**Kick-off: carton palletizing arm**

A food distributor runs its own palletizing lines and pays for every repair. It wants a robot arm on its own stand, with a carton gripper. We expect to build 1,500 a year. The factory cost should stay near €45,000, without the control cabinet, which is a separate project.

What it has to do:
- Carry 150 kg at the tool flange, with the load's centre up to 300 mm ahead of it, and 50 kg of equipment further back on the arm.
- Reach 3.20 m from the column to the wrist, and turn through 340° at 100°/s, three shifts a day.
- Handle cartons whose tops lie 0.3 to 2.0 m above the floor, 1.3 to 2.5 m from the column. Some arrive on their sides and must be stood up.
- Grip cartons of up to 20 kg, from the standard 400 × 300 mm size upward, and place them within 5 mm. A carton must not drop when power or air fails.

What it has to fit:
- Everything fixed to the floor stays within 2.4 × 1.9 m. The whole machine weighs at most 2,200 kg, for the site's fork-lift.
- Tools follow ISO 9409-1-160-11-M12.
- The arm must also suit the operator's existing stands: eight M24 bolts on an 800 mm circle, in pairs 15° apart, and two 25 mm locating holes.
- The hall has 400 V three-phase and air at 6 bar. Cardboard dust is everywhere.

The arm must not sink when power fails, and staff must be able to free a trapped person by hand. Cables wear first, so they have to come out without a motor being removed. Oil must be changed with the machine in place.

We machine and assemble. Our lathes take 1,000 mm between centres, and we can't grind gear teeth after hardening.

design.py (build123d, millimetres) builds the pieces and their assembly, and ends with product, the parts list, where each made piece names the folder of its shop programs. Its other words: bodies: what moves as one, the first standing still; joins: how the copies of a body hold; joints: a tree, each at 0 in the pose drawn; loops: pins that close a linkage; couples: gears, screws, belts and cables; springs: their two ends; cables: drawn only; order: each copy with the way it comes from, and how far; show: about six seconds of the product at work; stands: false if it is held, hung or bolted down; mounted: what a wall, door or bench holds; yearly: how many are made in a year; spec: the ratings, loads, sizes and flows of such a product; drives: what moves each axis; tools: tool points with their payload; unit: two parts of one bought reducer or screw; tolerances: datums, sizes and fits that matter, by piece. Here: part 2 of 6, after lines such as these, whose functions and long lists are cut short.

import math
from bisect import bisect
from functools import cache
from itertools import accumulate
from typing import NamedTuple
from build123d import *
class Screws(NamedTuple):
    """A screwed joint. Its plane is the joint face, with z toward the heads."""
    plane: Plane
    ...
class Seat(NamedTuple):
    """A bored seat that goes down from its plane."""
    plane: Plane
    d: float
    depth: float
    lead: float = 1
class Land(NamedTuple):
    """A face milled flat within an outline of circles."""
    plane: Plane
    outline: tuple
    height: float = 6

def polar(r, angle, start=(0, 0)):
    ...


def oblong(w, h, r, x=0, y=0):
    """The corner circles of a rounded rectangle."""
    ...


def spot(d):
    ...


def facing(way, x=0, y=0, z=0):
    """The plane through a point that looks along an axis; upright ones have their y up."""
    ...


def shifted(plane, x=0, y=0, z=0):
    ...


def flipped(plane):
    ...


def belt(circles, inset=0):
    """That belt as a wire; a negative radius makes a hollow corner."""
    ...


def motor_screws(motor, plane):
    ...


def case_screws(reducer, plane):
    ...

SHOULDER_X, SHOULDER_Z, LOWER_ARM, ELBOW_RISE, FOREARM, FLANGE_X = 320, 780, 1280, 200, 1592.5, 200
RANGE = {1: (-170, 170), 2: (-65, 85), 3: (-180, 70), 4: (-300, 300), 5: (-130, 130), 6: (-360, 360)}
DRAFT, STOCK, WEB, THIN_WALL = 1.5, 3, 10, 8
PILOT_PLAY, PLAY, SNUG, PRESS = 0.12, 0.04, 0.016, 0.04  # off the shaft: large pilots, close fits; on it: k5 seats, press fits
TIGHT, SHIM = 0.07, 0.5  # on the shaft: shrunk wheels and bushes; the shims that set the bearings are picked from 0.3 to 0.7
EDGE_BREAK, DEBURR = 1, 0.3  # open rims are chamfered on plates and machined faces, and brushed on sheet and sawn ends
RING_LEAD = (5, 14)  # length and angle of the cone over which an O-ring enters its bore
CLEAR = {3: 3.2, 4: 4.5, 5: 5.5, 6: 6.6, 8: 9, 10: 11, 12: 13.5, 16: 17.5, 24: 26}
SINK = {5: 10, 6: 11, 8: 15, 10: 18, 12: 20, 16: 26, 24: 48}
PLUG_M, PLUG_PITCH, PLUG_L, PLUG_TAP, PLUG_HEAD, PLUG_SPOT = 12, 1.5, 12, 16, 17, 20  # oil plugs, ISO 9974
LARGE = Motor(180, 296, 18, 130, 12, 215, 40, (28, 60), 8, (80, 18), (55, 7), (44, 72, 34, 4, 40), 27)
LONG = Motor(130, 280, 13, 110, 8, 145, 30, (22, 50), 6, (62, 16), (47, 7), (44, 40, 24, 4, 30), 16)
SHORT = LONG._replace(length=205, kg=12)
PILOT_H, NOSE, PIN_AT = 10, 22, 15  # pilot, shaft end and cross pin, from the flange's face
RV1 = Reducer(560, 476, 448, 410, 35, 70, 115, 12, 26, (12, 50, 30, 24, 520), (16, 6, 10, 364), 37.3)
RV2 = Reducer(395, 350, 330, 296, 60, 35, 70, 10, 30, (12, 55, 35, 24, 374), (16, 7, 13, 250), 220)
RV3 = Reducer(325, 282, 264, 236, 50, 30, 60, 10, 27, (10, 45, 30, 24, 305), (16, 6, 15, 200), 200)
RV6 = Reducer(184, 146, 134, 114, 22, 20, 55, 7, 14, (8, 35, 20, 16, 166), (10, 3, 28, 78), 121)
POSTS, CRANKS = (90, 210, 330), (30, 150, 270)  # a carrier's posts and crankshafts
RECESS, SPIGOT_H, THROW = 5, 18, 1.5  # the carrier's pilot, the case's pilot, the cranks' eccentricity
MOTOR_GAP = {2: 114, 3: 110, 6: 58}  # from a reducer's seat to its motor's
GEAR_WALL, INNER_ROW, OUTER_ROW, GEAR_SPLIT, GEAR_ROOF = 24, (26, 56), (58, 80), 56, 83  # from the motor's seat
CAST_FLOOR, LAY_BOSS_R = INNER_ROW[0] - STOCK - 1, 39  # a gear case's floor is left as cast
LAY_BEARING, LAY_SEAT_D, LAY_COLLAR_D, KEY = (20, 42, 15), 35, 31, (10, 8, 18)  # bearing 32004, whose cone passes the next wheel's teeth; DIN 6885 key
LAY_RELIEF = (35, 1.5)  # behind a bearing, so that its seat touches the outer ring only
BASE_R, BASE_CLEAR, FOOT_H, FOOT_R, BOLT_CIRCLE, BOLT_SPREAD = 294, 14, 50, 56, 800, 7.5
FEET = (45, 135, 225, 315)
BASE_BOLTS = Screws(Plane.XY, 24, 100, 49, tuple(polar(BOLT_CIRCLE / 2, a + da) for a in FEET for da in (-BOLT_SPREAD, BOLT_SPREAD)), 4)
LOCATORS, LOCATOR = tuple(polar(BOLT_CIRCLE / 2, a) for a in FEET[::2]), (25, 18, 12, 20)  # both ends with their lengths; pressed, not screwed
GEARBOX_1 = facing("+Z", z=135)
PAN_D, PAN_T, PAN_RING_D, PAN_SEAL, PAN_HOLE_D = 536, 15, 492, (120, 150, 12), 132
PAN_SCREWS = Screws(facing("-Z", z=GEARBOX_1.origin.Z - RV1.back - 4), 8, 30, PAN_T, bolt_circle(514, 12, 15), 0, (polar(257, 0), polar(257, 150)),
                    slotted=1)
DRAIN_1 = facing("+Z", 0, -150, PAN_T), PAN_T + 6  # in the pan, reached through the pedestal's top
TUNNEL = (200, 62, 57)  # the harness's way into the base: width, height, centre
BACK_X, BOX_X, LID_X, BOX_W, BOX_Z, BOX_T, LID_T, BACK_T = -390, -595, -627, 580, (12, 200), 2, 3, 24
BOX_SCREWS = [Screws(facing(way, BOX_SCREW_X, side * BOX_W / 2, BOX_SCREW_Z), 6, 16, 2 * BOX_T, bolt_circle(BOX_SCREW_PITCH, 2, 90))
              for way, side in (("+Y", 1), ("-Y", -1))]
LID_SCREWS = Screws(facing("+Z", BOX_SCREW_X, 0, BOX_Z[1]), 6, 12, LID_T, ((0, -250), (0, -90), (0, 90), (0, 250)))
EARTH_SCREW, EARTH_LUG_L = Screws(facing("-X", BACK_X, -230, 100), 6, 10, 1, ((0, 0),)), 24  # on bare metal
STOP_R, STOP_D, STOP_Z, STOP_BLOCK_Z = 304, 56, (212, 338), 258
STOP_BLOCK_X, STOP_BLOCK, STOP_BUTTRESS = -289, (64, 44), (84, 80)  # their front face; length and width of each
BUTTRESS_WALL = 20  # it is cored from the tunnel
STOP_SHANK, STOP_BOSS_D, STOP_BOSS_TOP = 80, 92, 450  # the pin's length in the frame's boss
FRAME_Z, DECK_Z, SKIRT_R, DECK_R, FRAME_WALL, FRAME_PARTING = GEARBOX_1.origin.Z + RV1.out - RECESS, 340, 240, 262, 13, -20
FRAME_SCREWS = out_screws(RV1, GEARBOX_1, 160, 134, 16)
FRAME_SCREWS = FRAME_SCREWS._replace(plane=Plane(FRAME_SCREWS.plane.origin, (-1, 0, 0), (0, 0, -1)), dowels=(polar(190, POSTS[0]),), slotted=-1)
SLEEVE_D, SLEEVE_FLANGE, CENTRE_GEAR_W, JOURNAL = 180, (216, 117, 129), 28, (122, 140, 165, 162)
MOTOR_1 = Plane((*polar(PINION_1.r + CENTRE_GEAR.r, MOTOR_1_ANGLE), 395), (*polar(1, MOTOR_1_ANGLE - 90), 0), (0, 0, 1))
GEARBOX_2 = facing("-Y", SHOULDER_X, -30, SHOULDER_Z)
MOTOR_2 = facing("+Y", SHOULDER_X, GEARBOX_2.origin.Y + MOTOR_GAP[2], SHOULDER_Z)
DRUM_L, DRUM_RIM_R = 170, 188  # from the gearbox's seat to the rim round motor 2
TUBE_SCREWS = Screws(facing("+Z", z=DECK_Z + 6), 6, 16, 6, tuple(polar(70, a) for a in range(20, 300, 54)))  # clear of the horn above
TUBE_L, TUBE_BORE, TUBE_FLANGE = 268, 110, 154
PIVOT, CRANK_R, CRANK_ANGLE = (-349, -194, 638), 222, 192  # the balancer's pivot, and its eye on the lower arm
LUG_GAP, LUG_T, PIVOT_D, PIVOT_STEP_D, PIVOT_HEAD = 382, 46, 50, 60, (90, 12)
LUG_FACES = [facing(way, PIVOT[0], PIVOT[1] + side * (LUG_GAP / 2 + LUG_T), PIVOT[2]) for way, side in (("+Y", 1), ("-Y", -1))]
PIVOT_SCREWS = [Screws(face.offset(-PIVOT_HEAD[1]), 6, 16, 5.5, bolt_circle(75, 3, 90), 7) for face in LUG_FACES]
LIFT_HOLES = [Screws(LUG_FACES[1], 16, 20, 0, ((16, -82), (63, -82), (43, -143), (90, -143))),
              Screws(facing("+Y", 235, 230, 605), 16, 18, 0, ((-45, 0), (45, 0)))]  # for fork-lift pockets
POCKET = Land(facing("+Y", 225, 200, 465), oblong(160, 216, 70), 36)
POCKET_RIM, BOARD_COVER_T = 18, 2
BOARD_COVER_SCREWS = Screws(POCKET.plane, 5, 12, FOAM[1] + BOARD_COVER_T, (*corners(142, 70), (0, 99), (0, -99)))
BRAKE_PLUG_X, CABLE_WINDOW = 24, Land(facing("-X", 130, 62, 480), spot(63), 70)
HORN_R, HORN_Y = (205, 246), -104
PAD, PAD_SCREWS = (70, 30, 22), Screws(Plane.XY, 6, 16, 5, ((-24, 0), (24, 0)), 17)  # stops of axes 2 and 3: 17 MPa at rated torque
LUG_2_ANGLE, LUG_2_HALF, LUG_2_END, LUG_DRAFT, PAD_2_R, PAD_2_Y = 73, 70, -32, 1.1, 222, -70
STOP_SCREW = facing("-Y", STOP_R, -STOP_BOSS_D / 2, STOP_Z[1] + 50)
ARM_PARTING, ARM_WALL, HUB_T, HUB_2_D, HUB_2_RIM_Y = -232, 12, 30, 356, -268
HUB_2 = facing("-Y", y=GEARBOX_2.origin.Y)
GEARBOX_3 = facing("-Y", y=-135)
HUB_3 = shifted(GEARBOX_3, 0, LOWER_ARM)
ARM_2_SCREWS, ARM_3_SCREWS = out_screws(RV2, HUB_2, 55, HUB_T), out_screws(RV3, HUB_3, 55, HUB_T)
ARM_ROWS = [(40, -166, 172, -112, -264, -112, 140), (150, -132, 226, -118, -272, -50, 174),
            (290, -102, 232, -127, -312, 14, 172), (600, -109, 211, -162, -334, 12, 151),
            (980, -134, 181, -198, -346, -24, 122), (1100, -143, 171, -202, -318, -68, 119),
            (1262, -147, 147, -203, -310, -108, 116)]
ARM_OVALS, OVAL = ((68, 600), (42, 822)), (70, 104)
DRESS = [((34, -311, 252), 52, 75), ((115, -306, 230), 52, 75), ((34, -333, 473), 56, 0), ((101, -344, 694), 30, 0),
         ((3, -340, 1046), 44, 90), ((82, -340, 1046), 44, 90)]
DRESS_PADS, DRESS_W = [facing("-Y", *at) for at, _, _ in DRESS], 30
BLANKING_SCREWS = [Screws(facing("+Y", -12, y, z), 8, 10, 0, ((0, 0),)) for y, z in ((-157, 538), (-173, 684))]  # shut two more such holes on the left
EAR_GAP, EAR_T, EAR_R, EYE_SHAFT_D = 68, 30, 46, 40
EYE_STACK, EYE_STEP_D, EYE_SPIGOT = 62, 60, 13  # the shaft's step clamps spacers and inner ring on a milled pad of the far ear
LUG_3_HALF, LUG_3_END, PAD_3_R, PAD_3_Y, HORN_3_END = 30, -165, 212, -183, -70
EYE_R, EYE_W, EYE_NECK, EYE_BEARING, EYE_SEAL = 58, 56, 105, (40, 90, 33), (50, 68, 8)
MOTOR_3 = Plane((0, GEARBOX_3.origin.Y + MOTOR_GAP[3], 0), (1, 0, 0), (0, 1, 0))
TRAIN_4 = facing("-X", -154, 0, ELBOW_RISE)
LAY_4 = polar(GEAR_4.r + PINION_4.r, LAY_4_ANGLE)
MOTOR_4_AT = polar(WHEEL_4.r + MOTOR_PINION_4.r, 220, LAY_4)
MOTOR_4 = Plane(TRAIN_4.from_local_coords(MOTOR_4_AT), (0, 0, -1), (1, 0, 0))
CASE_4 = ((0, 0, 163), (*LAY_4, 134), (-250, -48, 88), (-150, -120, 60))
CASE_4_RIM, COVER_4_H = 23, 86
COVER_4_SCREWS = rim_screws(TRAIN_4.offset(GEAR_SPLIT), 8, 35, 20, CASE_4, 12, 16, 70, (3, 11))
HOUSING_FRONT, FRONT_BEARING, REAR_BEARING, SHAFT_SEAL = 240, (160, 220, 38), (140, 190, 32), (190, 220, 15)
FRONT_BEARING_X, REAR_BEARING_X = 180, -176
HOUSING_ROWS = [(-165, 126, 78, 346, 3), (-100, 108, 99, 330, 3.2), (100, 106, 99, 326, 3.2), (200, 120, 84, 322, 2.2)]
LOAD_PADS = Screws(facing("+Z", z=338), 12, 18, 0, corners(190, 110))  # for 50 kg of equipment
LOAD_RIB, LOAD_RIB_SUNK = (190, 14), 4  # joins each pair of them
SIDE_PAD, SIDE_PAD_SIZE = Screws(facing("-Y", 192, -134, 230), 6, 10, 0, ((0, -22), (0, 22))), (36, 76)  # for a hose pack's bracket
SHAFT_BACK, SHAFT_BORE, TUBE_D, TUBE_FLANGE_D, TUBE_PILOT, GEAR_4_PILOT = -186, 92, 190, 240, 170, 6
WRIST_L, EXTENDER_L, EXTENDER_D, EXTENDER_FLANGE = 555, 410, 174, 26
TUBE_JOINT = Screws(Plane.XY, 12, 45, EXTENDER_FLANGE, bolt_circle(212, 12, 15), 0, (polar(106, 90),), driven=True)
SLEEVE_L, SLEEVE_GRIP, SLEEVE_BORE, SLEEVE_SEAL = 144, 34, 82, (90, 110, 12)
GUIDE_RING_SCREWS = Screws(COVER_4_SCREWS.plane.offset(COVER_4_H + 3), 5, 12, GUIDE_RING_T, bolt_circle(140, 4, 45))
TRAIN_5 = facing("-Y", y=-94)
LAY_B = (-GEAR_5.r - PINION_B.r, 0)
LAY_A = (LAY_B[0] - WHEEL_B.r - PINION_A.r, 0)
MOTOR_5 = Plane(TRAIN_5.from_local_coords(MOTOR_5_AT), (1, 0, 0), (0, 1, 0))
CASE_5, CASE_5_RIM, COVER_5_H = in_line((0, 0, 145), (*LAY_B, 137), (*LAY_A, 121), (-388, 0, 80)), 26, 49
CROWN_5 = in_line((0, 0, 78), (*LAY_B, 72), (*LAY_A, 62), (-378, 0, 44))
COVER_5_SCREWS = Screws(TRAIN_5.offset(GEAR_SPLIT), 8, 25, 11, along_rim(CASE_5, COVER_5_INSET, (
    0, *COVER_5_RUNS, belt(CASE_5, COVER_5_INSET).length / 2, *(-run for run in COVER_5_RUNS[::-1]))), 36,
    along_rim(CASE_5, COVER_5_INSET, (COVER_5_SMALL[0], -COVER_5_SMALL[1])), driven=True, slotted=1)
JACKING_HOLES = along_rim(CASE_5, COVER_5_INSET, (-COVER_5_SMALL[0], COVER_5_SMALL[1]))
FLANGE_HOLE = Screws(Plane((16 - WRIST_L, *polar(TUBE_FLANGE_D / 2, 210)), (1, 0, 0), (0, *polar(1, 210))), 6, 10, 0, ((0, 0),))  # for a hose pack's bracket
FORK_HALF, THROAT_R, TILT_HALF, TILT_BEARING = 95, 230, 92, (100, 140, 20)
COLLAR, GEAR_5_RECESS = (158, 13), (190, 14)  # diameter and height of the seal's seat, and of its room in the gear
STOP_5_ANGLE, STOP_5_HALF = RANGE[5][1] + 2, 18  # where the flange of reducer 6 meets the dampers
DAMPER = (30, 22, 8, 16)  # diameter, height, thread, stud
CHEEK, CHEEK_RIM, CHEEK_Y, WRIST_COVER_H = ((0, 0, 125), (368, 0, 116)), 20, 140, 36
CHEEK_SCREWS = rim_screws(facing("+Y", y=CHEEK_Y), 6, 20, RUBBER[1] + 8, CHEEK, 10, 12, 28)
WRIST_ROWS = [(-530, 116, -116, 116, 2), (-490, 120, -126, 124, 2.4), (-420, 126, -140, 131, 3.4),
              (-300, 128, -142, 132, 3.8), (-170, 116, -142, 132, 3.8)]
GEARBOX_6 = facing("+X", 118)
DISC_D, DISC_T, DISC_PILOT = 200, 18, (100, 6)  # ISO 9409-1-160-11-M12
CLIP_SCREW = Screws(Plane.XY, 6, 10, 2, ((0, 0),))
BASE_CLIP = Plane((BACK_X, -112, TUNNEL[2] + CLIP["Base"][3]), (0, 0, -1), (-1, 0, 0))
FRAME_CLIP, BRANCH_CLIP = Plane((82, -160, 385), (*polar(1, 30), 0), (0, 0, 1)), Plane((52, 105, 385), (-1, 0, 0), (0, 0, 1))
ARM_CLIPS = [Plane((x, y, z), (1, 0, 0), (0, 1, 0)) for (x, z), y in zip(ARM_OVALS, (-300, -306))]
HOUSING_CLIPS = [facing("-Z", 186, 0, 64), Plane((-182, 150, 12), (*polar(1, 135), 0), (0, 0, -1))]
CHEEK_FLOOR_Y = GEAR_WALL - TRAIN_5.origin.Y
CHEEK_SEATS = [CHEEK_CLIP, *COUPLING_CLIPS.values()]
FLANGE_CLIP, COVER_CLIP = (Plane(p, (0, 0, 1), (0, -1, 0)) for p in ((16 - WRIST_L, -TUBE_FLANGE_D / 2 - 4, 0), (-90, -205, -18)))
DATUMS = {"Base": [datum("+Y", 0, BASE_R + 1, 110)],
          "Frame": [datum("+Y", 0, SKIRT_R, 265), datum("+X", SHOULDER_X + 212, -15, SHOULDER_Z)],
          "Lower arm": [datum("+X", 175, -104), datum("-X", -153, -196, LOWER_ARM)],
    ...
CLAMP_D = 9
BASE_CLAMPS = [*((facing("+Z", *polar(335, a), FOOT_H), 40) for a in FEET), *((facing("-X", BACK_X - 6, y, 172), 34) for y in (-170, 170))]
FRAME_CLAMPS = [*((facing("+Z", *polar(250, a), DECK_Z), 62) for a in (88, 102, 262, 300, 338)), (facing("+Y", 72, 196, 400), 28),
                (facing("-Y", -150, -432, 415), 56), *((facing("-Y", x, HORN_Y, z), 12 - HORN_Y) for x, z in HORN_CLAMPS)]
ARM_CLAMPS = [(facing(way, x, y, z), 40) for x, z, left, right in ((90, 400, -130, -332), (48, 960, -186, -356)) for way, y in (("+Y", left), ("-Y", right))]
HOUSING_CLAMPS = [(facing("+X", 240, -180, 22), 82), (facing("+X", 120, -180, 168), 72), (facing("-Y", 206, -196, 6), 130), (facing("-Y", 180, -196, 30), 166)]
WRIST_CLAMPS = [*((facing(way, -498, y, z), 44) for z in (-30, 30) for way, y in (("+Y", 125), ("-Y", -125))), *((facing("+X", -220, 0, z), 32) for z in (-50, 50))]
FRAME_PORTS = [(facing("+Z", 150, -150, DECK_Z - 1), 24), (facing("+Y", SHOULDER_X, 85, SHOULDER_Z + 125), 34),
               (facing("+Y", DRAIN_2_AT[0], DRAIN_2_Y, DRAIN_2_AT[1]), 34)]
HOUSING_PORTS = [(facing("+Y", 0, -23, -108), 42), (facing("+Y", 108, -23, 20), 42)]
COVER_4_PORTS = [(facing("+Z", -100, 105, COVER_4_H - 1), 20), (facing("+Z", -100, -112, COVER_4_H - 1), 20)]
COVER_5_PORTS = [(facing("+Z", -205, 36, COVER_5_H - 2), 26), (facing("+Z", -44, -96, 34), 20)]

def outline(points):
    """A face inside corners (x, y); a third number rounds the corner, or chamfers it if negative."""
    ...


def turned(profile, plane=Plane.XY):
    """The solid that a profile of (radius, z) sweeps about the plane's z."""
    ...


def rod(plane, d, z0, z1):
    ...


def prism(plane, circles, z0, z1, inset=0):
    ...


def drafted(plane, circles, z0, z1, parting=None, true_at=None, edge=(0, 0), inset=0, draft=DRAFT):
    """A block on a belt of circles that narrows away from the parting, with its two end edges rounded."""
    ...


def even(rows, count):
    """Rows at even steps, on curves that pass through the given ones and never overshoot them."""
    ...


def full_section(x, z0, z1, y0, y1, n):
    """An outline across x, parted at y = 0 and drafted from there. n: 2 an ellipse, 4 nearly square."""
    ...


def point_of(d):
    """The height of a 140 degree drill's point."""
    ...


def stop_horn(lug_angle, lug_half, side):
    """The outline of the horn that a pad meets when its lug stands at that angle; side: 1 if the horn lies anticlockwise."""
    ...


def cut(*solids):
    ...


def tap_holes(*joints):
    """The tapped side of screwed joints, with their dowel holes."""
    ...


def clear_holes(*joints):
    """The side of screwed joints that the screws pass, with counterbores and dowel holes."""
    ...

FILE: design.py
def bore(*seats):
    for plane, d, depth, lead in seats:
        mouth = [(d / 2, -lead), (d / 2 + lead, 0)] if lead else [(d / 2, 0)]
        cut(turned([(0, -depth), (d / 2, -depth), *mouth, (0, 0)], plane))


def face_off(*lands):
    for land in lands:
        cut(prism(land.plane, land.outline, 0, land.height))


def break_rims(*planes):
    """Chamfers the outline of the largest face in each plane."""
    for plane in planes:
        level = [f for f in faces().filter_by(GeomType.PLANE).filter_by(plane) if abs(plane.to_local_coords(f.center()).Z) < 0.01]
        chamfer(max(level, key=lambda f: f.area).outer_wire().edges(), EDGE_BREAK)


def oil_ports(ports):
    r, core = PLUG_M / 2, (PLUG_M - PLUG_PITCH) / 2
    cut(*[turned([(0, 14), (PLUG_SPOT / 2, 14), (PLUG_SPOT / 2, 0), (r, 0), (r, -PLUG_TAP), (core, -PLUG_TAP),
                  (core, -depth), (0, -depth - point_of(2 * core))], plane) for plane, depth in ports])


def clamp_holes(holes):
    cut(*[rod(mouth, CLAMP_D, -length, 1) for mouth, length in holes])


def motor_land(motor, plane):
    return Land(plane, oblong(motor.side + 6, motor.side + 6, 21))


def motor_pilot(motor, plane):
    return Seat(plane, motor.pilot, PILOT_H + 1)


def motor_seat(motor, plane):
    face_off(motor_land(motor, plane))
    bore(motor_pilot(motor, plane))
    tap_holes(motor_screws(motor, plane))


def case_land(reducer, plane):
    return Land(plane, spot(reducer.od + 6))


def case_pilot(reducer, plane):
    return Seat(plane, reducer.spigot, SPIGOT_H + 1 + STOCK)


def pilot_core(reducer, out, depth):
    """Begins the profile of a core: it leaves stock on a reducer's pilot, and behind that stands well clear of the case."""
    stock, clear = reducer.spigot / 2 - STOCK, reducer.spigot / 2 + 0.5
    return [(0, out), (stock, out), (stock, -SPIGOT_H - 1), (clear, -SPIGOT_H - 1), (clear, -depth)]


def reducer_seat(reducer, plane):
    face_off(case_land(reducer, plane))
    bore(case_pilot(reducer, plane))
    tap_holes(case_screws(reducer, plane))


def carrier_pilot(reducer, plane):
    return Seat(flipped(plane.offset(reducer.out - RECESS)), reducer.carrier, RECESS)


def clip_land(plane):
    return Land(plane, spot(34))


def clip_screw(plane):
    return CLIP_SCREW.on(plane)


def relieved(seat):
    return seat, Seat(seat.plane.offset(-seat.depth), *LAY_RELIEF, 0)


def lay_seats(train, at):
    """The seat of a layshaft's bearing in a gear case's floor, N7, and its relief."""
    return relieved(Seat(shifted(train, *at, CAST_FLOOR), LAY_BEARING[1] - SNUG, LAY_BEARING[2] + CAST_FLOOR - GEAR_WALL, 0.5))


def roof_seats(at):
    """The same in its cover: tighter, for the aluminium grows when warm, and with room for the shim."""
    return relieved(Seat(facing("-Z", *at, GEAR_ROOF - GEAR_SPLIT), LAY_BEARING[1] - PRESS, LAY_BEARING[2] + SHIM, 0.5))


def lead_in(plane, d):
    """The cone that eases an O-ring into a bore of d."""
    long, angle = RING_LEAD
    cut(turned([(0, -long), (d / 2, -long), (d / 2 + long * math.tan(math.radians(angle)), 0), (0, 0)], plane))


def pad(plane, d, high):
    """A cast boss under that plane."""
    return drafted(plane, spot(d), -high, 0, true_at=0, edge=(0, 2), draft=12)


def thinned(plane, circles, inset, floor, bosses):
    """What is cored out of a gear case's wall, down to that floor and round the bosses (x, y, r)."""
    return prism(plane, circles, floor, GEAR_WALL + 1, inset) - [prism(plane, [boss], floor - 1, GEAR_WALL + 2) for boss in bosses]


def join(solid, radius):
    """Adds a body to the casting, with a fillet where the two meet."""
    add(solid, clean=False)
    fillet(edges(Select.NEW), radius)


# ---- Base

BASE_SOLES = [Land(facing("-Z", *polar(BOLT_CIRCLE / 2 - 15, a)), spot(230)) for a in FEET]
BASE_BACK = Land(facing("-X", BACK_X, 0, 65), oblong(BOX_W + 50, 170, 26), 10)
BASE_LID_LAND = Land(LID_SCREWS.plane, oblong(54, BOX_W + 60, 26, -11))
PAN_LAND = Land(PAN_SCREWS.plane, spot(PAN_D + 4))
BASE_BOX_LANDS = [Land(facing("-X", BACK_X + BACK_T + 6, side * (BOX_W / 2 + 12), 108), oblong(24, 240, 11), 40) for side in (1, -1)]
BASE_LOCATORS = [Seat(facing("-Z", *p), LOCATOR[2], LOCATOR[3] + 2, 0) for p in LOCATORS]
BOLT_SEATS = [seat for p in BASE_BOLTS.points for seat in (Seat(facing("+Z", *p, BASE_BOLTS.grip + BASE_BOLTS.sink), SINK[BASE_BOLTS.m], BASE_BOLTS.sink, 0),
                                                           Seat(facing("+Z", *p, BASE_BOLTS.grip), CLEAR[BASE_BOLTS.m], BASE_BOLTS.grip + 0.5, 0))]


@cache
def base_skin():
    top = GEARBOX_1.origin.Z + STOCK
    with BuildPart() as skin:
        add(turned([(0, BASE_CLEAR), (BASE_R + 4, BASE_CLEAR), (BASE_R, top - 14, 20), (RV1.od / 2 + 1, top), (0, top)]))
        for angle in FEET:
            foot = Plane.XY.rotated((0, 0, angle))
            bolts = [(*polar(BOLT_CIRCLE / 2, a), FOOT_R) for a in (-BOLT_SPREAD, BOLT_SPREAD)]
            add(drafted(foot, (*bolts, (235, 110, 20), (235, -110, 20)), BASE_CLEAR, FOOT_H, edge=(0, 6)))
            add(drafted(foot, bolts, -STOCK, BASE_CLEAR, BASE_CLEAR, inset=10))
            for side in (1, -1):  # a buttress on each side of the pair of bolts
                rib = [foot.offset(z) * belt(((250, side * 104, r), (x, side * y, r))) for z, x, y, r in ((42, 392, 91, 12), (126, 268, 102, 9))]
                add(Solid.make_loft(rib, True))
        add(drafted(Plane.XY, oblong(130, 250, 20, -312), BASE_CLEAR, 124, edge=(0, 16)))
        add(drafted(Plane.XY, oblong(BACK_T + STOCK, BOX_W + 2 * STOCK, 4, BACK_X + (BACK_T - STOCK) / 2),
                    BASE_CLEAR, BOX_Z[1] + STOCK, true_at=140, draft=1.1))
        for (long, wide), high in ((STOP_BLOCK, STOP_BLOCK_Z), (STOP_BUTTRESS, BOX_Z[1] + STOCK)):
            add(drafted(Plane.XY, oblong(long, wide, 5, STOP_BLOCK_X - long / 2), 110, high, true_at=STOP_BLOCK_Z, edge=(0, 4), draft=LUG_DRAFT))
    return skin.part


@cache
def base_room():
    """Open underneath, with a tunnel for the harness"""
    deep = GEARBOX_1.origin.Z - PAN_LAND.plane.origin.Z + STOCK
    with BuildPart() as room:
        add(turned([*pilot_core(RV1, 45, deep), (281, -deep, 8), (281, -175), (0, -175)], GEARBOX_1))
        add(prism(facing("-X", z=TUNNEL[2]), oblong(*TUNNEL[:2], 20), 240, 440))
        long, wide = (size - 2 * BUTTRESS_WALL for size in STOP_BUTTRESS)
        add(drafted(Plane.XY, oblong(long, wide, 14, STOP_BLOCK_X - STOP_BUTTRESS[0] / 2), TUNNEL[2], BOX_Z[1] - BUTTRESS_WALL - 6, edge=(0, 8)))
    return room.part


def make_base():
    with BuildPart() as base:
        add(base_skin())
        cut(base_room())
        face_off(*BASE_SOLES, PAN_LAND, BASE_BACK, BASE_LID_LAND, *BASE_BOX_LANDS)
        reducer_seat(RV1, GEARBOX_1)
        bore(*BASE_LOCATORS, *BOLT_SEATS)
        tap_holes(PAN_SCREWS, LID_SCREWS, *BOX_SCREWS, EARTH_SCREW, clip_screw(BASE_CLIP), *DATUMS["Base"])
        clamp_holes(BASE_CLAMPS)
    return base.part


PAN_SEAT = Seat(facing("-Z"), *PAN_SEAL[1:])


def pan_blank():
    with BuildSketch(mode=Mode.PRIVATE) as blank:
        Circle(PAN_D / 2)
        Circle(PAN_HOLE_D / 2, mode=Mode.SUBTRACT)
    return blank.sketch


def make_oil_pan():
    """z counts down from its joint"""
    with BuildPart() as pan:
        extrude(pan_blank(), PAN_T)
        bore(PAN_SEAT)
        cut(face_groove(PAN_RING_D, Plane.XY))
        clear_holes(PAN_SCREWS.on(Plane.XY))
        oil_ports([DRAIN_1])
    return pan.part


# ---- Frame

FRAME_SOLE = Land(facing("-Z", z=FRAME_Z), spot(2 * SKIRT_R + 10))
TUBE_LAND, TUBE_SEAT = Land(TUBE_SCREWS.plane, spot(TUBE_FLANGE + 6)), Seat(facing("-Z", z=322), JOURNAL[0], 29, 0)
STOP_LAND = Land(facing("-Z", STOP_R, 0, STOP_Z[1]), spot(STOP_D + 8), 12)
STOP_SEAT = Seat(STOP_LAND.plane, STOP_D, STOP_SHANK, 0)
LUG_LANDS = [Land(LUG_FACES[0], spot(PIVOT_HEAD[0] + 14)), Land(LUG_FACES[1], ((0, 0, 70), (50, -175, 50), (125, -175, 50)))]
LUG_SEATS = [seat for face in LUG_FACES for seat in (Seat(face, PIVOT_HEAD[0] + 1, PIVOT_HEAD[1], 0),
                                                     Seat(face.offset(-PIVOT_HEAD[1]), PIVOT_STEP_D, LUG_T - PIVOT_HEAD[1] + 1))]
FOOT_RIBS, FOOT_RIB_T = range(-10, 71, 20), 24  # in the turntable, from the upright down to the gearbox's screws
STOP_TAP = Screws(STOP_SCREW, 8, 20, 0, ((0, 0),))
# height; rear and front; right and left
UPRIGHT_ROWS = [(332, 88, 300, -23, 150), (365, 90, 322, -23, 146), (455, 96, 350, -23, 136), (550, 106, 414, -23, 126),
                (650, 118, 482, -23, 116), (770, 126, 512, -23, 104)]
BOARD_BOX = ((108, 352, 24), (290, 366, 38), (345, 470, 30), (343, 616, 24), (134, 616, 24))


def upright(wall):
    rows = even(UPRIGHT_ROWS, 14)[bool(wall):]
    return Solid.make_loft([Plane.XY.offset(z) * belt(oblong(x1 - x0, y1 - y0, 44, (x0 + x1) / 2, (y0 + y1) / 2), wall)
                            for z, x0, x1, y0, y1 in rows])


@cache
def frame_skin():
    side, (px, py, pz) = facing("-Y"), PIVOT
    shoulder, boss = shifted(side, SHOULDER_X, SHOULDER_Z), TUBE_LAND.plane.origin.Z + STOCK
    with BuildPart() as skin:
        add(turned([(0, FRAME_Z - STOCK), (SKIRT_R, FRAME_Z - STOCK), (SKIRT_R, 281, 6), (DECK_R, 290, 8), (DECK_R, DECK_Z, 12),
                    (84, DECK_Z, 4), (76, boss), (0, boss)], Plane.XY.rotated((0, 0, 20))))
        add(upright(0))
        join(turned([(0, STOCK), (195, STOCK), (212, -4, 8), (210, -100, 120), (DRUM_RIM_R, -DRUM_L, 12), (0, -DRUM_L)], GEARBOX_2), 14)
        add(drafted(side, BOARD_BOX, -230, -60, 0, -230, edge=(12, 0)))
        join(drafted(side, ((42, 338, 8), (120, 338, 8), (120, 600, 8)), -196, -172, 0, -196, edge=(5, 5)), 9)
        for limit, way in zip(RANGE[2], (1, -1)):
            add(drafted(shoulder, stop_horn(LUG_2_ANGLE - limit, LUG_2_HALF, way), -10, -HORN_Y, -FRAME_PARTING, -PAD_2_Y, edge=(6, 6))
                - turned([(0, -5), (RV2.od / 2 + 5, -5), (RV2.od / 2 + 15, 90), (0, 90)], GEARBOX_2))
        add(drafted(facing("+Z", STOP_R), spot(STOP_BOSS_D), 329, STOP_BOSS_TOP, edge=(4, 20)))
        cut(drafted(facing("+Z", STOP_R), spot(STOP_D - 3 * STOCK), 325, STOP_Z[1] + STOP_SHANK, edge=(0, 10)))  # the pin's socket is cored
        join(drafted(MOTOR_1, spot(130), -148, -60, -60, edge=(8, 0)), 9)
        join(drafted(MOTOR_1, oblong(190, 190, 26), -66, STOCK, edge=(12, 0), true_at=0), 5)
        # the balancer's cradle: a box beam, two lugs and a saddle between them
        left, right = -py - LUG_GAP / 2, -py + LUG_GAP / 2
        add(drafted(side, ((-322, 378, 14), (-236, 304, 16), (-100, 304, 16), (-108, 376, 16)), left - 32, right + 32, draft=0))
        add(drafted(side, ((px, pz, 66), (-385, 490, 40), (-285, 352, 20), (-190, 352, 20), (-250, 560, 30)),
                    left - LUG_T - 1, left, left, edge=(10, 5)))
        join(drafted(side, ((px, pz, 62), (-327, 380, 14), (-238, 304, 18), (-100, 304, 18), (-106, 378, 18), (-150, 500, -62)),
                     right, right + LUG_T + 1, edge=(5, 8)), 14)
        saddle = Plane(PIVOT, (0, 1, 0), (math.cos(math.radians(22)), 0, math.sin(math.radians(22))))
        half = [(200, -280), (200, -70), (LUG_GAP / 2 - 1, -70), (LUG_GAP / 2 - 1, -226, 140)]
        web = outline(half + [(-x, *rest) for x, *rest in reversed(half)])
        add(Solid.extrude(saddle.offset(-16) * web, saddle.z_dir * 32))
        join(drafted(FRAME_CLIP, spot(28), -50, STOCK, true_at=0, draft=5), 8)
        join(drafted(BRANCH_CLIP, spot(24), -50, 0, true_at=0, draft=5), 8)
    return skin.part


@cache
def frame_rooms():
    """The oil chambers of axes 1 and 2, the boards' pocket and the hollow of the cradle"""
    side, motor, pilot = facing("-Y"), -MOTOR_GAP[2] - STOCK, LARGE.pilot / 2 - STOCK
    with BuildPart() as gears:
        tube, recess, floor = JOURNAL[0] / 2 - STOCK, RV1.carrier / 2 - STOCK, FRAME_Z + RECESS - STOCK
        add(turned([(0, 200), (recess, 200), (recess, floor), (156, floor), (156, 294), (240, 294, 10), (240, 322, 10),
                    (tube, 322), (tube, 400), (0, 400)]))
        cut(*[prism(Plane.XY.rotated((0, 0, a)), oblong(100, FOOT_RIB_T, 8, 210), 288, 328) for a in FOOT_RIBS])
        add(turned([(0, -137), (52, -137, 4), (52, -68), (pilot, -58), (pilot, 50), (0, 50)], MOTOR_1))
    recess_r, recess_end = 166, -200
    shoulder = turned([*pilot_core(RV2, 60, 36), (197, -40, 8), (195, -100, 100), (187, -138, 6), (170, -138, 6), (164, -101, 14),
                       (140, -101, 5), (136, -85, 5), (pilot, -85), (pilot, motor), (152, motor, 10), (recess_r, recess_end), (0, recess_end)], GEARBOX_2)
    with BuildPart() as boards:
        add(upright(FRAME_WALL))
        add(prism(side, BOARD_BOX, FRAME_WALL - 230, -70, FRAME_WALL))
        cut(rod(GEARBOX_2, 416, -186, 10), prism(POCKET.plane, POCKET.outline, -22, 30, -10), prism(LIFT_HOLES[1].plane, oblong(130, 80, 16), -34, 0))
        cut(prism(facing("+Z", STOP_R), oblong(130, 130, 20, 20), 320, STOP_BOSS_TOP - 6))  # solid behind the stop's boss
        cut(rod(GEARBOX_2, 2 * (recess_r + FRAME_WALL), recess_end - FRAME_WALL, 0))  # a wall toward motor 2's recess
        add(prism(CABLE_WINDOW.plane, CABLE_WINDOW.outline, 0, CABLE_WINDOW.height))
        add(prism(POCKET.plane, POCKET.outline, -30, STOCK, POCKET_RIM))
        add(prism(POCKET.plane, POCKET.outline, STOCK, 70, -1))
    beam = prism(side, ((-302, 372, 6), (-232, 307, 6), (-108, 307, 6), (-114, 372, 6)), 10, 470) - rod(Plane.XY, 2 * DECK_R - 16, 250, DECK_Z - 2)
    return gears.part, shoulder, boards.part, beam


def make_frame():
    with BuildPart() as frame:
        add(frame_skin())
        cut(*frame_rooms())
        face_off(FRAME_SOLE, TUBE_LAND, STOP_LAND, *LUG_LANDS, clip_land(FRAME_CLIP))
        bore(carrier_pilot(RV1, GEARBOX_1), TUBE_SEAT, STOP_SEAT, *LUG_SEATS)
        lead_in(TUBE_LAND.plane, TUBE_SEAT.d)
        cut(turned([(0, 0), (STOP_SEAT.d / 2, 0), (0, -0.3 * STOP_SEAT.d)], STOP_SEAT.plane.offset(-STOP_SEAT.depth)))  # the drill's point
        reducer_seat(RV2, GEARBOX_2)
        motor_seat(LARGE, MOTOR_1)
        motor_seat(LARGE, MOTOR_2)
        tap_holes(FRAME_SCREWS, TUBE_SCREWS, *PIVOT_SCREWS, *LIFT_HOLES, clip_screw(FRAME_CLIP), clip_screw(BRANCH_CLIP), STOP_TAP, *DATUMS["Frame"])
        face_off(POCKET)
        tap_holes(BOARD_COVER_SCREWS)
        oil_ports(FRAME_PORTS)
        clamp_holes(FRAME_CLAMPS)
    return frame.part


# ---- Lower arm

EYE = facing("-Y", polar(CRANK_R, CRANK_ANGLE)[0], PIVOT[1], polar(CRANK_R, CRANK_ANGLE)[1])
ARM_PILOTS = carrier_pilot(RV2, HUB_2), carrier_pilot(RV3, HUB_3)
ARM_HUB_LANDS = Land(ARM_PILOTS[0].plane, spot(360)), Land(ARM_PILOTS[1].plane, spot(310))
ARM_CUP_LANDS = Land(ARM_2_SCREWS.plane.offset(HUB_T), spot(280)), Land(ARM_3_SCREWS.plane.offset(HUB_T), spot(232))
ARM_GATE, ARM_GATE_SIZE = facing("-Z", 0, ARM_PARTING, -179), (60, 36)  # where the runner is cut off
EAR_FACE, EAR_PAD = EYE.offset(EAR_GAP / 2 + EAR_T), EYE.offset(-EYE_STACK / 2)
EAR_LAND = Land(EAR_FACE, spot(76))
EAR_SEATS = Seat(EAR_FACE, EYE_STEP_D, EAR_T + 1), Seat(EAR_PAD.offset(STOCK + 1), EYE_STEP_D, STOCK + 1, 0), Seat(EAR_PAD, EYE_SHAFT_D, EYE_SPIGOT, 0)
EYE_SCREW = Screws(EAR_PAD.offset(-EYE_SPIGOT), 16, 130, 111, ((0, 0),))
DRESS_HOLES = [Screws(seat, 12, 15, 0, ((0, 0),)) for seat in DRESS_PADS]
BLANKING_SPOTS = [Seat(screws.plane.offset(5), 20, 5, 0) for screws in BLANKING_SCREWS]


def pad_seats(centre, angle, radius, half, y, along):
    """The two drafted faces of a stop lug, each looking the way its pad does, with x along the pad."""
    seats = []
    for way in (angle + 90, angle - 90):
        (x, z), (dx, dz) = polar(half, way, polar(radius, angle, centre)), polar(1, way)
        normal = Vector(dx, math.tan(math.radians(LUG_DRAFT)), dz)
        seats.append(PAD_SCREWS.on(Plane((x, y, z), normal.cross(Vector(along)).cross(normal), normal)))
    return seats


PADS = (pad_seats((0, 0), LUG_2_ANGLE, PAD_2_R, LUG_2_HALF, PAD_2_Y, (0, 1, 0))
        + pad_seats((0, LOWER_ARM), 270, PAD_3_R, LUG_3_HALF, PAD_3_Y, (0, 0, 1)))


def arm_beam(wall):
    """The arm between its hubs: flat on the left, with a broad chamfer behind and a narrow one in front on the right."""
    lean, sections = math.tan(math.radians(2 * DRAFT)), []
    for z, rear, front, left, right, rear_flat, front_flat in even(ARM_ROWS, 26):
        rear, front, left, right, r = rear + wall, front - wall, left - wall, right + wall, 20 - wall
        rear_y, front_y = ARM_PARTING + (right - ARM_PARTING) * 0.45, ARM_PARTING + (right - ARM_PARTING) * 0.55
        points = [(rear, ARM_PARTING), (rear + lean * (ARM_PARTING - rear_y), rear_y, r), (rear_flat, right, r), (front_flat, right, r),
                  (front - lean * (ARM_PARTING - front_y), front_y, r), (front, ARM_PARTING),
                  (front - lean * (left - ARM_PARTING), left, r), (rear + lean * (left - ARM_PARTING), left, r)]
        sections.append(Plane.XY.offset(z) * outline(points).outer_wire())
    return Solid.make_loft(sections)


@cache
def lower_arm_skin():
    side, eye = facing("-Y"), polar(CRANK_R, CRANK_ANGLE)
    with BuildPart() as skin:
        add(arm_beam(0))
        add(drafted(side, spot(HUB_2_D), 92, -HUB_2_RIM_Y, -ARM_PARTING, edge=(0, 6)))
        add(drafted(shifted(side, 0, LOWER_ARM), spot(306), 187, 315, -ARM_PARTING, edge=(0, 6)))
        add(prism(ARM_GATE, oblong(*ARM_GATE_SIZE, 2), -10, 0))
        reach = EAR_GAP / 2 + EAR_T + 1
        join(drafted(side, ((*eye, EAR_R), (-110, -95, 20), (-135, 45, 20)), -PIVOT[1] - reach, -PIVOT[1] + reach, -ARM_PARTING, edge=(6, 6)), 14)
        lug = Plane((0, 0, 0), (math.cos(math.radians(LUG_2_ANGLE)), 0, math.sin(math.radians(LUG_2_ANGLE))), (0, -1, 0))
        join(drafted(lug, oblong(40, 2 * LUG_2_HALF, 5, PAD_2_R), -LUG_2_END, 134, 134, -PAD_2_Y, edge=(3, 0), draft=LUG_DRAFT), 12)
        add(drafted(side, oblong(2 * LUG_3_HALF, PAD[0] + 10, 5, 0, LOWER_ARM - PAD_3_R), -LUG_3_END, 210, 210, -PAD_3_Y, edge=(3, 0), draft=LUG_DRAFT))
        for seat, (_, long, slant) in zip(DRESS_PADS, DRESS):
            ends = [(*polar(side * (long - DRESS_W) / 2, slant), DRESS_W / 2) for side in (1, -1)]
            add(drafted(seat, ends if long > DRESS_W else spot(DRESS_W), -26, 0, true_at=0, edge=(0, 2), draft=12))
    return skin.part


@cache
def lower_arm_room():
    side, eye = facing("-Y"), polar(CRANK_R, CRANK_ANGLE)
    with BuildPart() as room:
        add(arm_beam(ARM_WALL))
        cut(rod(side, 344, 80, 360), rod(shifted(side, 0, LOWER_ARM), 294, 80, 360))
        cut(*[turned([(0, STOCK), (14, STOCK), (20, -40), (0, -40)], seat) for seat in ARM_CLIPS])
        cut(*[turned([(0, 0), (24, 0), (15, -30, 5), (0, -30)], seat) for seat in DRESS_PADS])
        # the open hubs, and the harness's way from each into the arm
        lower = turned([(0, STOCK), (154, STOCK, 10), (160, 200), (0, 200)], ARM_CUP_LANDS[0].plane) - rod(shifted(side, *eye), 152, 80, 360)
        add([lower, turned([(0, STOCK), (130, STOCK, 10), (135, 160), (0, 160)], ARM_CUP_LANDS[1].plane)])
        add(prism(Plane((0, -212, 0), (0, 1, 0), (0.4, 0, 0.92)), oblong(76, 130, 30), 130, 215))
        add(prism(facing("-Z", 25, -266, LOWER_ARM), oblong(110, 64, 28), 100, 190))
        add(rod(HUB_2, 170, 20, 110))
        clover = [c for a in CRANKS for c in ((*polar(58, a), 28), (*polar(100, a + 60), -52))]
        add(prism(HUB_3, clover, 20, 100))
        add([prism(side, ((x, z - (OVAL[1] - OVAL[0]) / 2, OVAL[0] / 2), (x, z + (OVAL[1] - OVAL[0]) / 2, OVAL[0] / 2)), 120, 230)
             for x, z in ARM_OVALS])
    return room.part


def ear_slot():
    """The gap between the ears, in which the rod eye swings."""
    slot = prism(EYE, oblong(240, 300, 20, 10, 20), -EAR_GAP / 2, EAR_GAP / 2) - rod(facing("-Y"), 358, 0, 300)
    return slot + rod(EYE, 2 * EYE_R + 8, -EAR_GAP / 2, EAR_GAP / 2) - rod(EAR_PAD, EYE_STEP_D - 4, -10, STOCK)


def make_lower_arm():
    with BuildPart() as arm:
        add(lower_arm_skin())
        cut(lower_arm_room(), ear_slot())
        face_off(*ARM_HUB_LANDS, *ARM_CUP_LANDS, EAR_LAND, *map(clip_land, ARM_CLIPS))
        bore(*ARM_PILOTS, *EAR_SEATS, *BLANKING_SPOTS)
        clear_holes(ARM_2_SCREWS, ARM_3_SCREWS)
        tap_holes(EYE_SCREW, *PADS, *DRESS_HOLES, *BLANKING_SCREWS, *map(clip_screw, ARM_CLIPS), *DATUMS["Lower arm"])
        clamp_holes(ARM_CLAMPS)
    return arm.part


# ---- Arm housing and the cover of its gear case

TUBE_AXIS = facing("+X", z=ELBOW_RISE)
HOUSING_NOSE = Land(TUBE_AXIS.offset(HOUSING_FRONT), spot(270))
FRONT_SEAT = Seat(HOUSING_NOSE.plane, FRONT_BEARING[1] - PRESS, HOUSING_FRONT - FRONT_BEARING_X)  # N7
FLOOR_4 = TRAIN_4.offset(CAST_FLOOR)
REAR_SEAT = Seat(FLOOR_4, REAR_BEARING[1] - PRESS, REAR_BEARING_X + REAR_BEARING[2] - FLOOR_4.origin.X)  # N7
SPLIT_4 = Land(COVER_4_SCREWS.plane, tuple((x, y, r + 8) for x, y, r in CASE_4))


def housing_body(wall):
    return Solid.make_loft([full_section(x, z0 + wall, z1 - wall, wall - half, half - wall, n) for x, half, z0, z1, n in even(HOUSING_ROWS, 14)])


@cache
def arm_housing_skin():
    side = facing("-Y")
    with BuildPart() as skin:
        add(housing_body(0))
        join(turned([(0, 120), (100, 120), (130, 172, 30), (130, HOUSING_FRONT + STOCK, 8), (0, HOUSING_FRONT + STOCK)], TUBE_AXIS), 14)
        join(drafted(TRAIN_4, CASE_4, -STOCK, GEAR_SPLIT + STOCK, GEAR_SPLIT + STOCK, GEAR_SPLIT, edge=(10, 0)), 14)
        join(turned([(0, STOCK), (161, STOCK), (169, -3, 4), (166, -50, 60), (146, -MOTOR_GAP[3] - STOCK, 14), (0, -MOTOR_GAP[3] - STOCK)], GEARBOX_3), 5)
        add(drafted(side, ((40, -30, 100), (196, 130, 24), (-150, 130, 20), (-150, 30, 20)), 34, 74, 0, 74, edge=(8, 8)))
        # the horns that meet the pads of axis 3
        for limit, way in zip(RANGE[3], (-1, 1)):
            face, angle = way * (LUG_3_HALF + PAD[2] + 10), 270 + limit
            ends = [(240, face), (140, face), (118, face + way * 56), (232, face + way * 16)][::-way]
            horn = tuple((*polar(y, angle + 90, polar(x, angle)), 8) for x, y in ends)
            add(drafted(side, horn, -HORN_3_END, 196, 0, 188, edge=(4, 4)) - rod(GEARBOX_3, RV3.od + 8, -2, 80)
                - rod(TUBE_AXIS, 800, HOUSING_FRONT + STOCK, 300))
        for seat in (*(shifted(LOAD_PADS.plane, *p) for p in LOAD_PADS.points), *HOUSING_CLIPS):
            add(pad(seat, 30, 38))
        for _, y in LOAD_PADS.points[::2]:
            add(drafted(LOAD_PADS.plane.offset(-LOAD_RIB_SUNK), oblong(*LOAD_RIB, 5, 0, y), -26, 0, true_at=0, edge=(0, 3), draft=12))
        add(drafted(SIDE_PAD.plane, oblong(*SIDE_PAD_SIZE, 6), -30, 0, true_at=0, edge=(0, 2), draft=5))
    return skin.part

@cache
def arm_housing_rooms():
    """The oil chambers of axes 4 and 3"""
    front, rear, pilot = FRONT_BEARING[1] / 2 - STOCK, REAR_BEARING[1] / 2 - STOCK, LARGE.pilot / 2 - STOCK
    with BuildPart() as gears:
        add(turned([(0, -190), (rear, -190), (rear, -147), (86, -147), (86, -125), (90, -110), (90, 150), (101, 168), (101, 183),
                    (front, 183), (front, 290), (0, 290)], TUBE_AXIS))
        add(housing_body(WEB) & rod(TUBE_AXIS, 400, -132, 155))
        cut(turned([(0, 0), (150, 0), (150, -92, 30), (0, -92)], GEARBOX_3), *[rod(shifted(LOAD_PADS.plane, *p), 32, -36, 0) for p in LOAD_PADS.points])
        add(drafted(TRAIN_4, CASE_4, CAST_FLOOR, 110, 110, GEAR_WALL, edge=(2, 0), inset=CASE_4_RIM))
        screws = [TRAIN_4.to_local_coords(MOTOR_4.from_local_coords(p)) for p in motor_screws(LONG, MOTOR_4).points]
        add(thinned(TRAIN_4, CASE_4, CASE_4_RIM + 4, WEB - STOCK, [(0, 0, 108), (*LAY_4, LAY_BOSS_R), (*MOTOR_4_AT, 66), *((p.X, p.Y, 13) for p in screws)]))
        add(turned([(0, -30), (26, -30), (26, -12), (LONG.pilot / 2 - STOCK, -12), (LONG.pilot / 2 - STOCK, 40), (0, 40)], MOTOR_4))
    elbow = turned([*pilot_core(RV3, 70, 54), (134, -80, 10), (pilot, -80), (pilot, -160), (0, -160)], GEARBOX_3)
    return gears.part, elbow


def make_arm_housing():
    with BuildPart() as housing:
        add(arm_housing_skin())
        cut(*arm_housing_rooms())
        face_off(HOUSING_NOSE, SPLIT_4)
        bore(FRONT_SEAT, REAR_SEAT, *lay_seats(TRAIN_4, LAY_4))
        reducer_seat(RV3, GEARBOX_3)
        motor_seat(LARGE, MOTOR_3)
        motor_seat(LONG, MOTOR_4)
        tap_holes(COVER_4_SCREWS, LOAD_PADS, SIDE_PAD, *map(clip_screw, HOUSING_CLIPS), *DATUMS["Arm housing"])
        oil_ports(HOUSING_PORTS)
        clamp_holes(HOUSING_CLAMPS)
    return housing.part


ROOF_Z, ROOF_T = GEAR_ROOF - GEAR_SPLIT, 7  # of a gear cover: where its bearing seats begin, and its wall
COVER_4_MOUTH = facing("+Z", z=COVER_4_H + 3)
SEAL_4_SEAT, SLEEVE_HOLE = Seat(facing("-Z", z=60), SLEEVE_SEAL[1], SLEEVE_SEAL[2] + 2), Seat(COVER_4_MOUTH, SLEEVE_SEAL[0] + 4, 18)
COVER_4_RIBS, COVER_4_RIB_T = range(15, 360, 60), 8  # from the layshaft's boss to the walls


def lay_boss(at):
    return turned([(0, 0), (LAY_BOSS_R - 2, 0, 2), (LAY_BOSS_R + 2, 65), (0, 65)], facing("+Z", *at, ROOF_Z))


def port_bosses(ports):
    return [turned([(0, -PLUG_L), (12, -PLUG_L, 2), (14, 15), (0, 15)], plane) for plane, _ in ports]


@cache
def gear_cover_4_skin():
    with BuildPart() as skin:
        add(drafted(Plane.XY, CASE_4, -STOCK, 22, true_at=0, edge=(0, 3), draft=2))
        add(drafted(Plane.XY, CASE_4, 21, COVER_4_H, edge=(0, 22), inset=5, draft=14))
        add(turned([(0, 70), (88, 70), (80, COVER_4_H + 3 + STOCK), (0, COVER_4_H + 3 + STOCK)]))
    return skin.part


@cache
def gear_cover_4_room():
    with BuildPart() as room:
        add(drafted(Plane.XY, CASE_4, -10, COVER_4_H - ROOF_T, true_at=26, edge=(0, 16), inset=CASE_4_RIM, draft=3))
        cut(lay_boss(LAY_4), turned([(0, 60), (75, 60, 3), (78, 90), (0, 90)]))
        cut(*port_bosses(COVER_4_PORTS))
        cut(*[drafted(Plane.XY, [(*polar(r, angle, LAY_4), COVER_4_RIB_T / 2) for r in (20, 300)], ROOF_Z + 4, COVER_4_H, COVER_4_H, ROOF_Z + 4, draft=1)
              for angle in COVER_4_RIBS])
        add([rod(COVER_4_MOUTH, SLEEVE_HOLE.d - 2 * STOCK, -40, 30), rod(SEAL_4_SEAT.plane, SEAL_4_SEAT.d - 2 * STOCK, STOCK - SEAL_4_SEAT.depth, 1)])
    return room.part


def make_gear_cover_4():
    with BuildPart() as cover:
        add(gear_cover_4_skin())
        cut(gear_cover_4_room(), prism(Plane.XY, CASE_4, -10, 0, -8))
        face_off(Land(COVER_4_MOUTH, spot(176)))
        bore(SLEEVE_HOLE, SEAL_4_SEAT, *roof_seats(LAY_4))
        clear_holes(COVER_4_SCREWS.on(Plane.XY))
        tap_holes(GUIDE_RING_SCREWS.on(COVER_4_MOUTH))
        oil_ports(COVER_4_PORTS)
    return cover.part


# ---- Wrist

FLOOR_5, CHEEK_FLOOR = TRAIN_5.offset(GEAR_WALL), facing("+Y", y=CHEEK_FLOOR_Y)
WRIST_BACK = facing("-X", -WRIST_L)
WRIST_LANDS = (Land(WRIST_BACK, spot(TUBE_FLANGE_D + 12)), Land(COVER_5_SCREWS.plane, tuple((x, y, r + 8) for x, y, r in CASE_5)),
               Land(CHEEK_SCREWS.plane, tuple((x, y, r + 8) for x, y, r in CHEEK)))
WRIST_PILOT = Seat(WRIST_BACK, TUBE_PILOT, RECESS + 1)
FORK_SEATS = [Seat(floor.offset(rise), TILT_BEARING[1] - PRESS, TILT_BEARING[2] + rise) for floor, rise in ((FLOOR_5, COLLAR[1]), (CHEEK_FLOOR, 0))]  # N7
STOP_5_AT = polar(RV6.od / 2 + DAMPER[1], STOP_5_ANGLE + 90, polar(GEARBOX_6.origin.X + RV6.flange / 2, STOP_5_ANGLE))
WRIST_DAMPERS = [Screws(Plane((STOP_5_AT[0], 0, side * STOP_5_AT[1]), (0, 1, 0), (dx, 0, side * dz)), DAMPER[2], DAMPER[3], 0, ((0, 0),))
                 for dx, dz in [polar(1, STOP_5_ANGLE - 90)] for side in (1, -1)]


def wrist_body(wall):
    return Solid.make_loft([full_section(x, wall - half, half - wall, right + wall, left - wall, n)
                            for x, half, right, left, n in even(WRIST_ROWS, 16)])


@cache
def wrist_housing_skin():
    with BuildPart() as skin:
        add(wrist_body(0))
        add(turned([(0, STOCK), (TUBE_FLANGE_D / 2, STOCK), (TUBE_FLANGE_D / 2, -32, 3), (110, -36), (0, -36)], WRIST_BACK))
        add(drafted(TRAIN_5, CASE_5, -24, GEAR_SPLIT + STOCK, -24, GEAR_SPLIT, edge=(22, 0)))
        add(drafted(CHEEK_SCREWS.plane, CHEEK, -70, STOCK, -70, 0, edge=(22, 0)))
        add([pad(FLANGE_CLIP, 22, 10), stop_nose()])
    return skin.part


def throat(wall=0):
    """The gap of the fork, in which the tilting body swings."""
    r, half = THROAT_R + wall, FORK_HALF + wall
    return turned([(0, -half), (r, -half, 36 + wall), (r, half, 36 + wall), (0, half)], facing("-Y"))


def stop_nose():
    """Stands out from the throat's wall, and carries the dampers of axis 5."""
    tip, heel = polar(-17, STOP_5_ANGLE, STOP_5_AT), polar(19, STOP_5_ANGLE, STOP_5_AT)
    half = [(*tip, 3), (*heel, 5), (-THROAT_R - 5, heel[1])]
    section = outline(half + [(x, -z, *rest) for x, z, *rest in reversed(half)])
    return Solid.extrude(facing("-Y", y=STOP_5_HALF) * section, (0, -2 * STOP_5_HALF, 0))


def disc_scallops():
    """Room in both cheeks for the turning disc, which is wider than the fork, at each end of axis 5's travel."""
    r, end = DISC_D / 2 + 4, FLANGE_X + 5
    profile = [(0, end - 65), (r - 12, end - 65), (r, end - 35, 30), (r, end, 4), (0, end)]
    return [turned(profile, Plane((0, 0, 0), (-side * z, 0, x), (x, 0, side * z))) for x, z in [polar(1, STOP_5_ANGLE)] for side in (1, -1)]


@cache
def wrist_housing_room():
    """Motor 5's chamber, with the gear case on its right and the cable way on its left"""
    with BuildPart() as room:
        add(wrist_body(THIN_WALL) & prism(Plane.XY, oblong(340, 228, 14, -350, 6), -150, 150))
        cut(throat(ARM_WALL), rod(TRAIN_5, 2 * (THROAT_R + 4), -30, GEAR_WALL), rod(shifted(TRAIN_5, *LAY_A), 2 * LAY_BOSS_R, -STOCK, GEAR_WALL),
            prism(MOTOR_5, oblong(144, 144, 24), -20, STOCK))
        add(rod(WRIST_BACK, 156, -60, 50))
        add(prism(MOTOR_5, oblong(192, 148, 26, 22), STOCK, 220))
        add(turned([(0, -30), (26, -30), (26, -12), (SHORT.pilot / 2 - STOCK, -12), (SHORT.pilot / 2 - STOCK, 10), (0, 10)], MOTOR_5))
        add(drafted(TRAIN_5, CASE_5, CAST_FLOOR, 100, 100, GEAR_WALL, edge=(2, 0), inset=CASE_5_RIM))
        add(drafted(CHEEK_FLOOR, CHEEK, 0, 60, 60, 0, edge=(3, 0), inset=CHEEK_RIM))
        fork, boss = rod(facing("-Y"), 2 * (THROAT_R - 8), -150, 150), (0, 0, COLLAR[0] / 2)
        add(thinned(TRAIN_5, CASE_5, CASE_5_RIM + 10, WEB, [boss, (*LAY_B, LAY_BOSS_R)]) & fork)
        add(thinned(CHEEK_FLOOR.offset(-GEAR_WALL), CHEEK, CHEEK_RIM + 4, WEB, [boss]))
        cut(rod(FLOOR_5, COLLAR[0], -STOCK, COLLAR[1]), *[rod(seat, 32, -32, 0) for seat in CHEEK_SEATS])
        add([rod(floor, TILT_BEARING[1] - 12, -30, 20) for floor in (FLOOR_5, CHEEK_FLOOR)])
        add([throat() - stop_nose(), *disc_scallops()])
    return room.part


def make_wrist_housing():
    with BuildPart() as wrist:
        add(wrist_housing_skin())
        cut(wrist_housing_room())
        face_off(*WRIST_LANDS)
        break_rims(*(land.plane for land in WRIST_LANDS))
        bore(WRIST_PILOT, *FORK_SEATS, *lay_seats(TRAIN_5, LAY_A), *lay_seats(TRAIN_5, LAY_B))
        motor_seat(SHORT, MOTOR_5)
        tap_holes(TUBE_JOINT.on(WRIST_BACK), COVER_5_SCREWS, CHEEK_SCREWS, *WRIST_DAMPERS, *map(clip_screw, (*CHEEK_SEATS, FLANGE_CLIP)),
                  FLANGE_HOLE, *DATUMS["Wrist housing"])
        clamp_holes(WRIST_CLAMPS)
    return wrist.part


COVER_5_CLIP = Plane(COVER_5_SCREWS.plane.location.inverse() * COVER_CLIP.location)
COVER_5_HOLES = CLIP_SCREW._replace(plane=Plane.XY.offset(COVER_5_H), points=((-340, -32), (-232, -48), (-88, 40)))  # for a hose pack's bracket
SMALL_WELLS = COVER_5_SCREWS._replace(plane=Plane.XY, grip=14, points=(*COVER_5_SCREWS.dowels, *JACKING_HOLES), well=12)


@cache
def gear_cover_5_skin():
    steps, top = even([(-STOCK, 0), (16, 4), (30, 17), (COVER_5_H, 66)], 12), COVER_5_CLIP.origin.Z
    with BuildPart() as skin:
        add(Solid.make_loft([Plane.XY.offset(z) * belt([[u + (v - u) * inset / 66 for u, v in zip(a, b)] for a, b in zip(CASE_5, CROWN_5)])
                             for z, inset in steps]))
        add(turned([(0, 40), (76, 40), (71, top, 3), (62, top, 2), (59, top - 4, 2), (0, top - 4)]))
        add(turned([(0, 40), (43, 40), (39, top, 3), (0, top)], facing("+Z", *LAY_B)))
        add([turned([(0, 40), (33, 40), (28, top, 3), (0, top)], facing("+Z", *LAY_A)), pad(COVER_5_CLIP, 24, 12)])
    return skin.part


@cache
def gear_cover_5_room():
    with BuildPart() as room:
        steps = (-10, CASE_5, CASE_5_RIM + 4), (ROOF_Z + 1, CASE_5, CASE_5_RIM - 3), (COVER_5_H - ROOF_T, CROWN_5, 0)
        add(Solid.make_loft([Plane.XY.offset(z) * belt(circles, inset) for z, circles, inset in steps], True))
        cut(lay_boss(LAY_A), lay_boss(LAY_B), *port_bosses(COVER_5_PORTS))
        cut(*[pad(facing("-Z", *at, ROOF_Z + 4), 16, 20) for at in (tuple(COVER_5_CLIP.origin)[:2], *COVER_5_HOLES.points)])  # keep the tapped holes blind
    return room.part


def make_gear_cover_5():
    with BuildPart() as cover:
        add(gear_cover_5_skin())
        cut(gear_cover_5_room(), prism(Plane.XY, CASE_5, -10, 0, -8))
        break_rims(Plane.XY)
        bore(*roof_seats(LAY_A), *roof_seats(LAY_B))
        clear_holes(COVER_5_SCREWS.on(Plane.XY))
        cut(*[rod(facing("+Z", *p), SMALL_WELLS.well, SMALL_WELLS.grip, COVER_5_H) for p in SMALL_WELLS.points])
        with Locations(*JACKING_HOLES):
            Hole(SMALL_WELLS.m / 2)
        tap_holes(clip_screw(COVER_5_CLIP), COVER_5_HOLES)
        oil_ports(COVER_5_PORTS)
    return cover.part
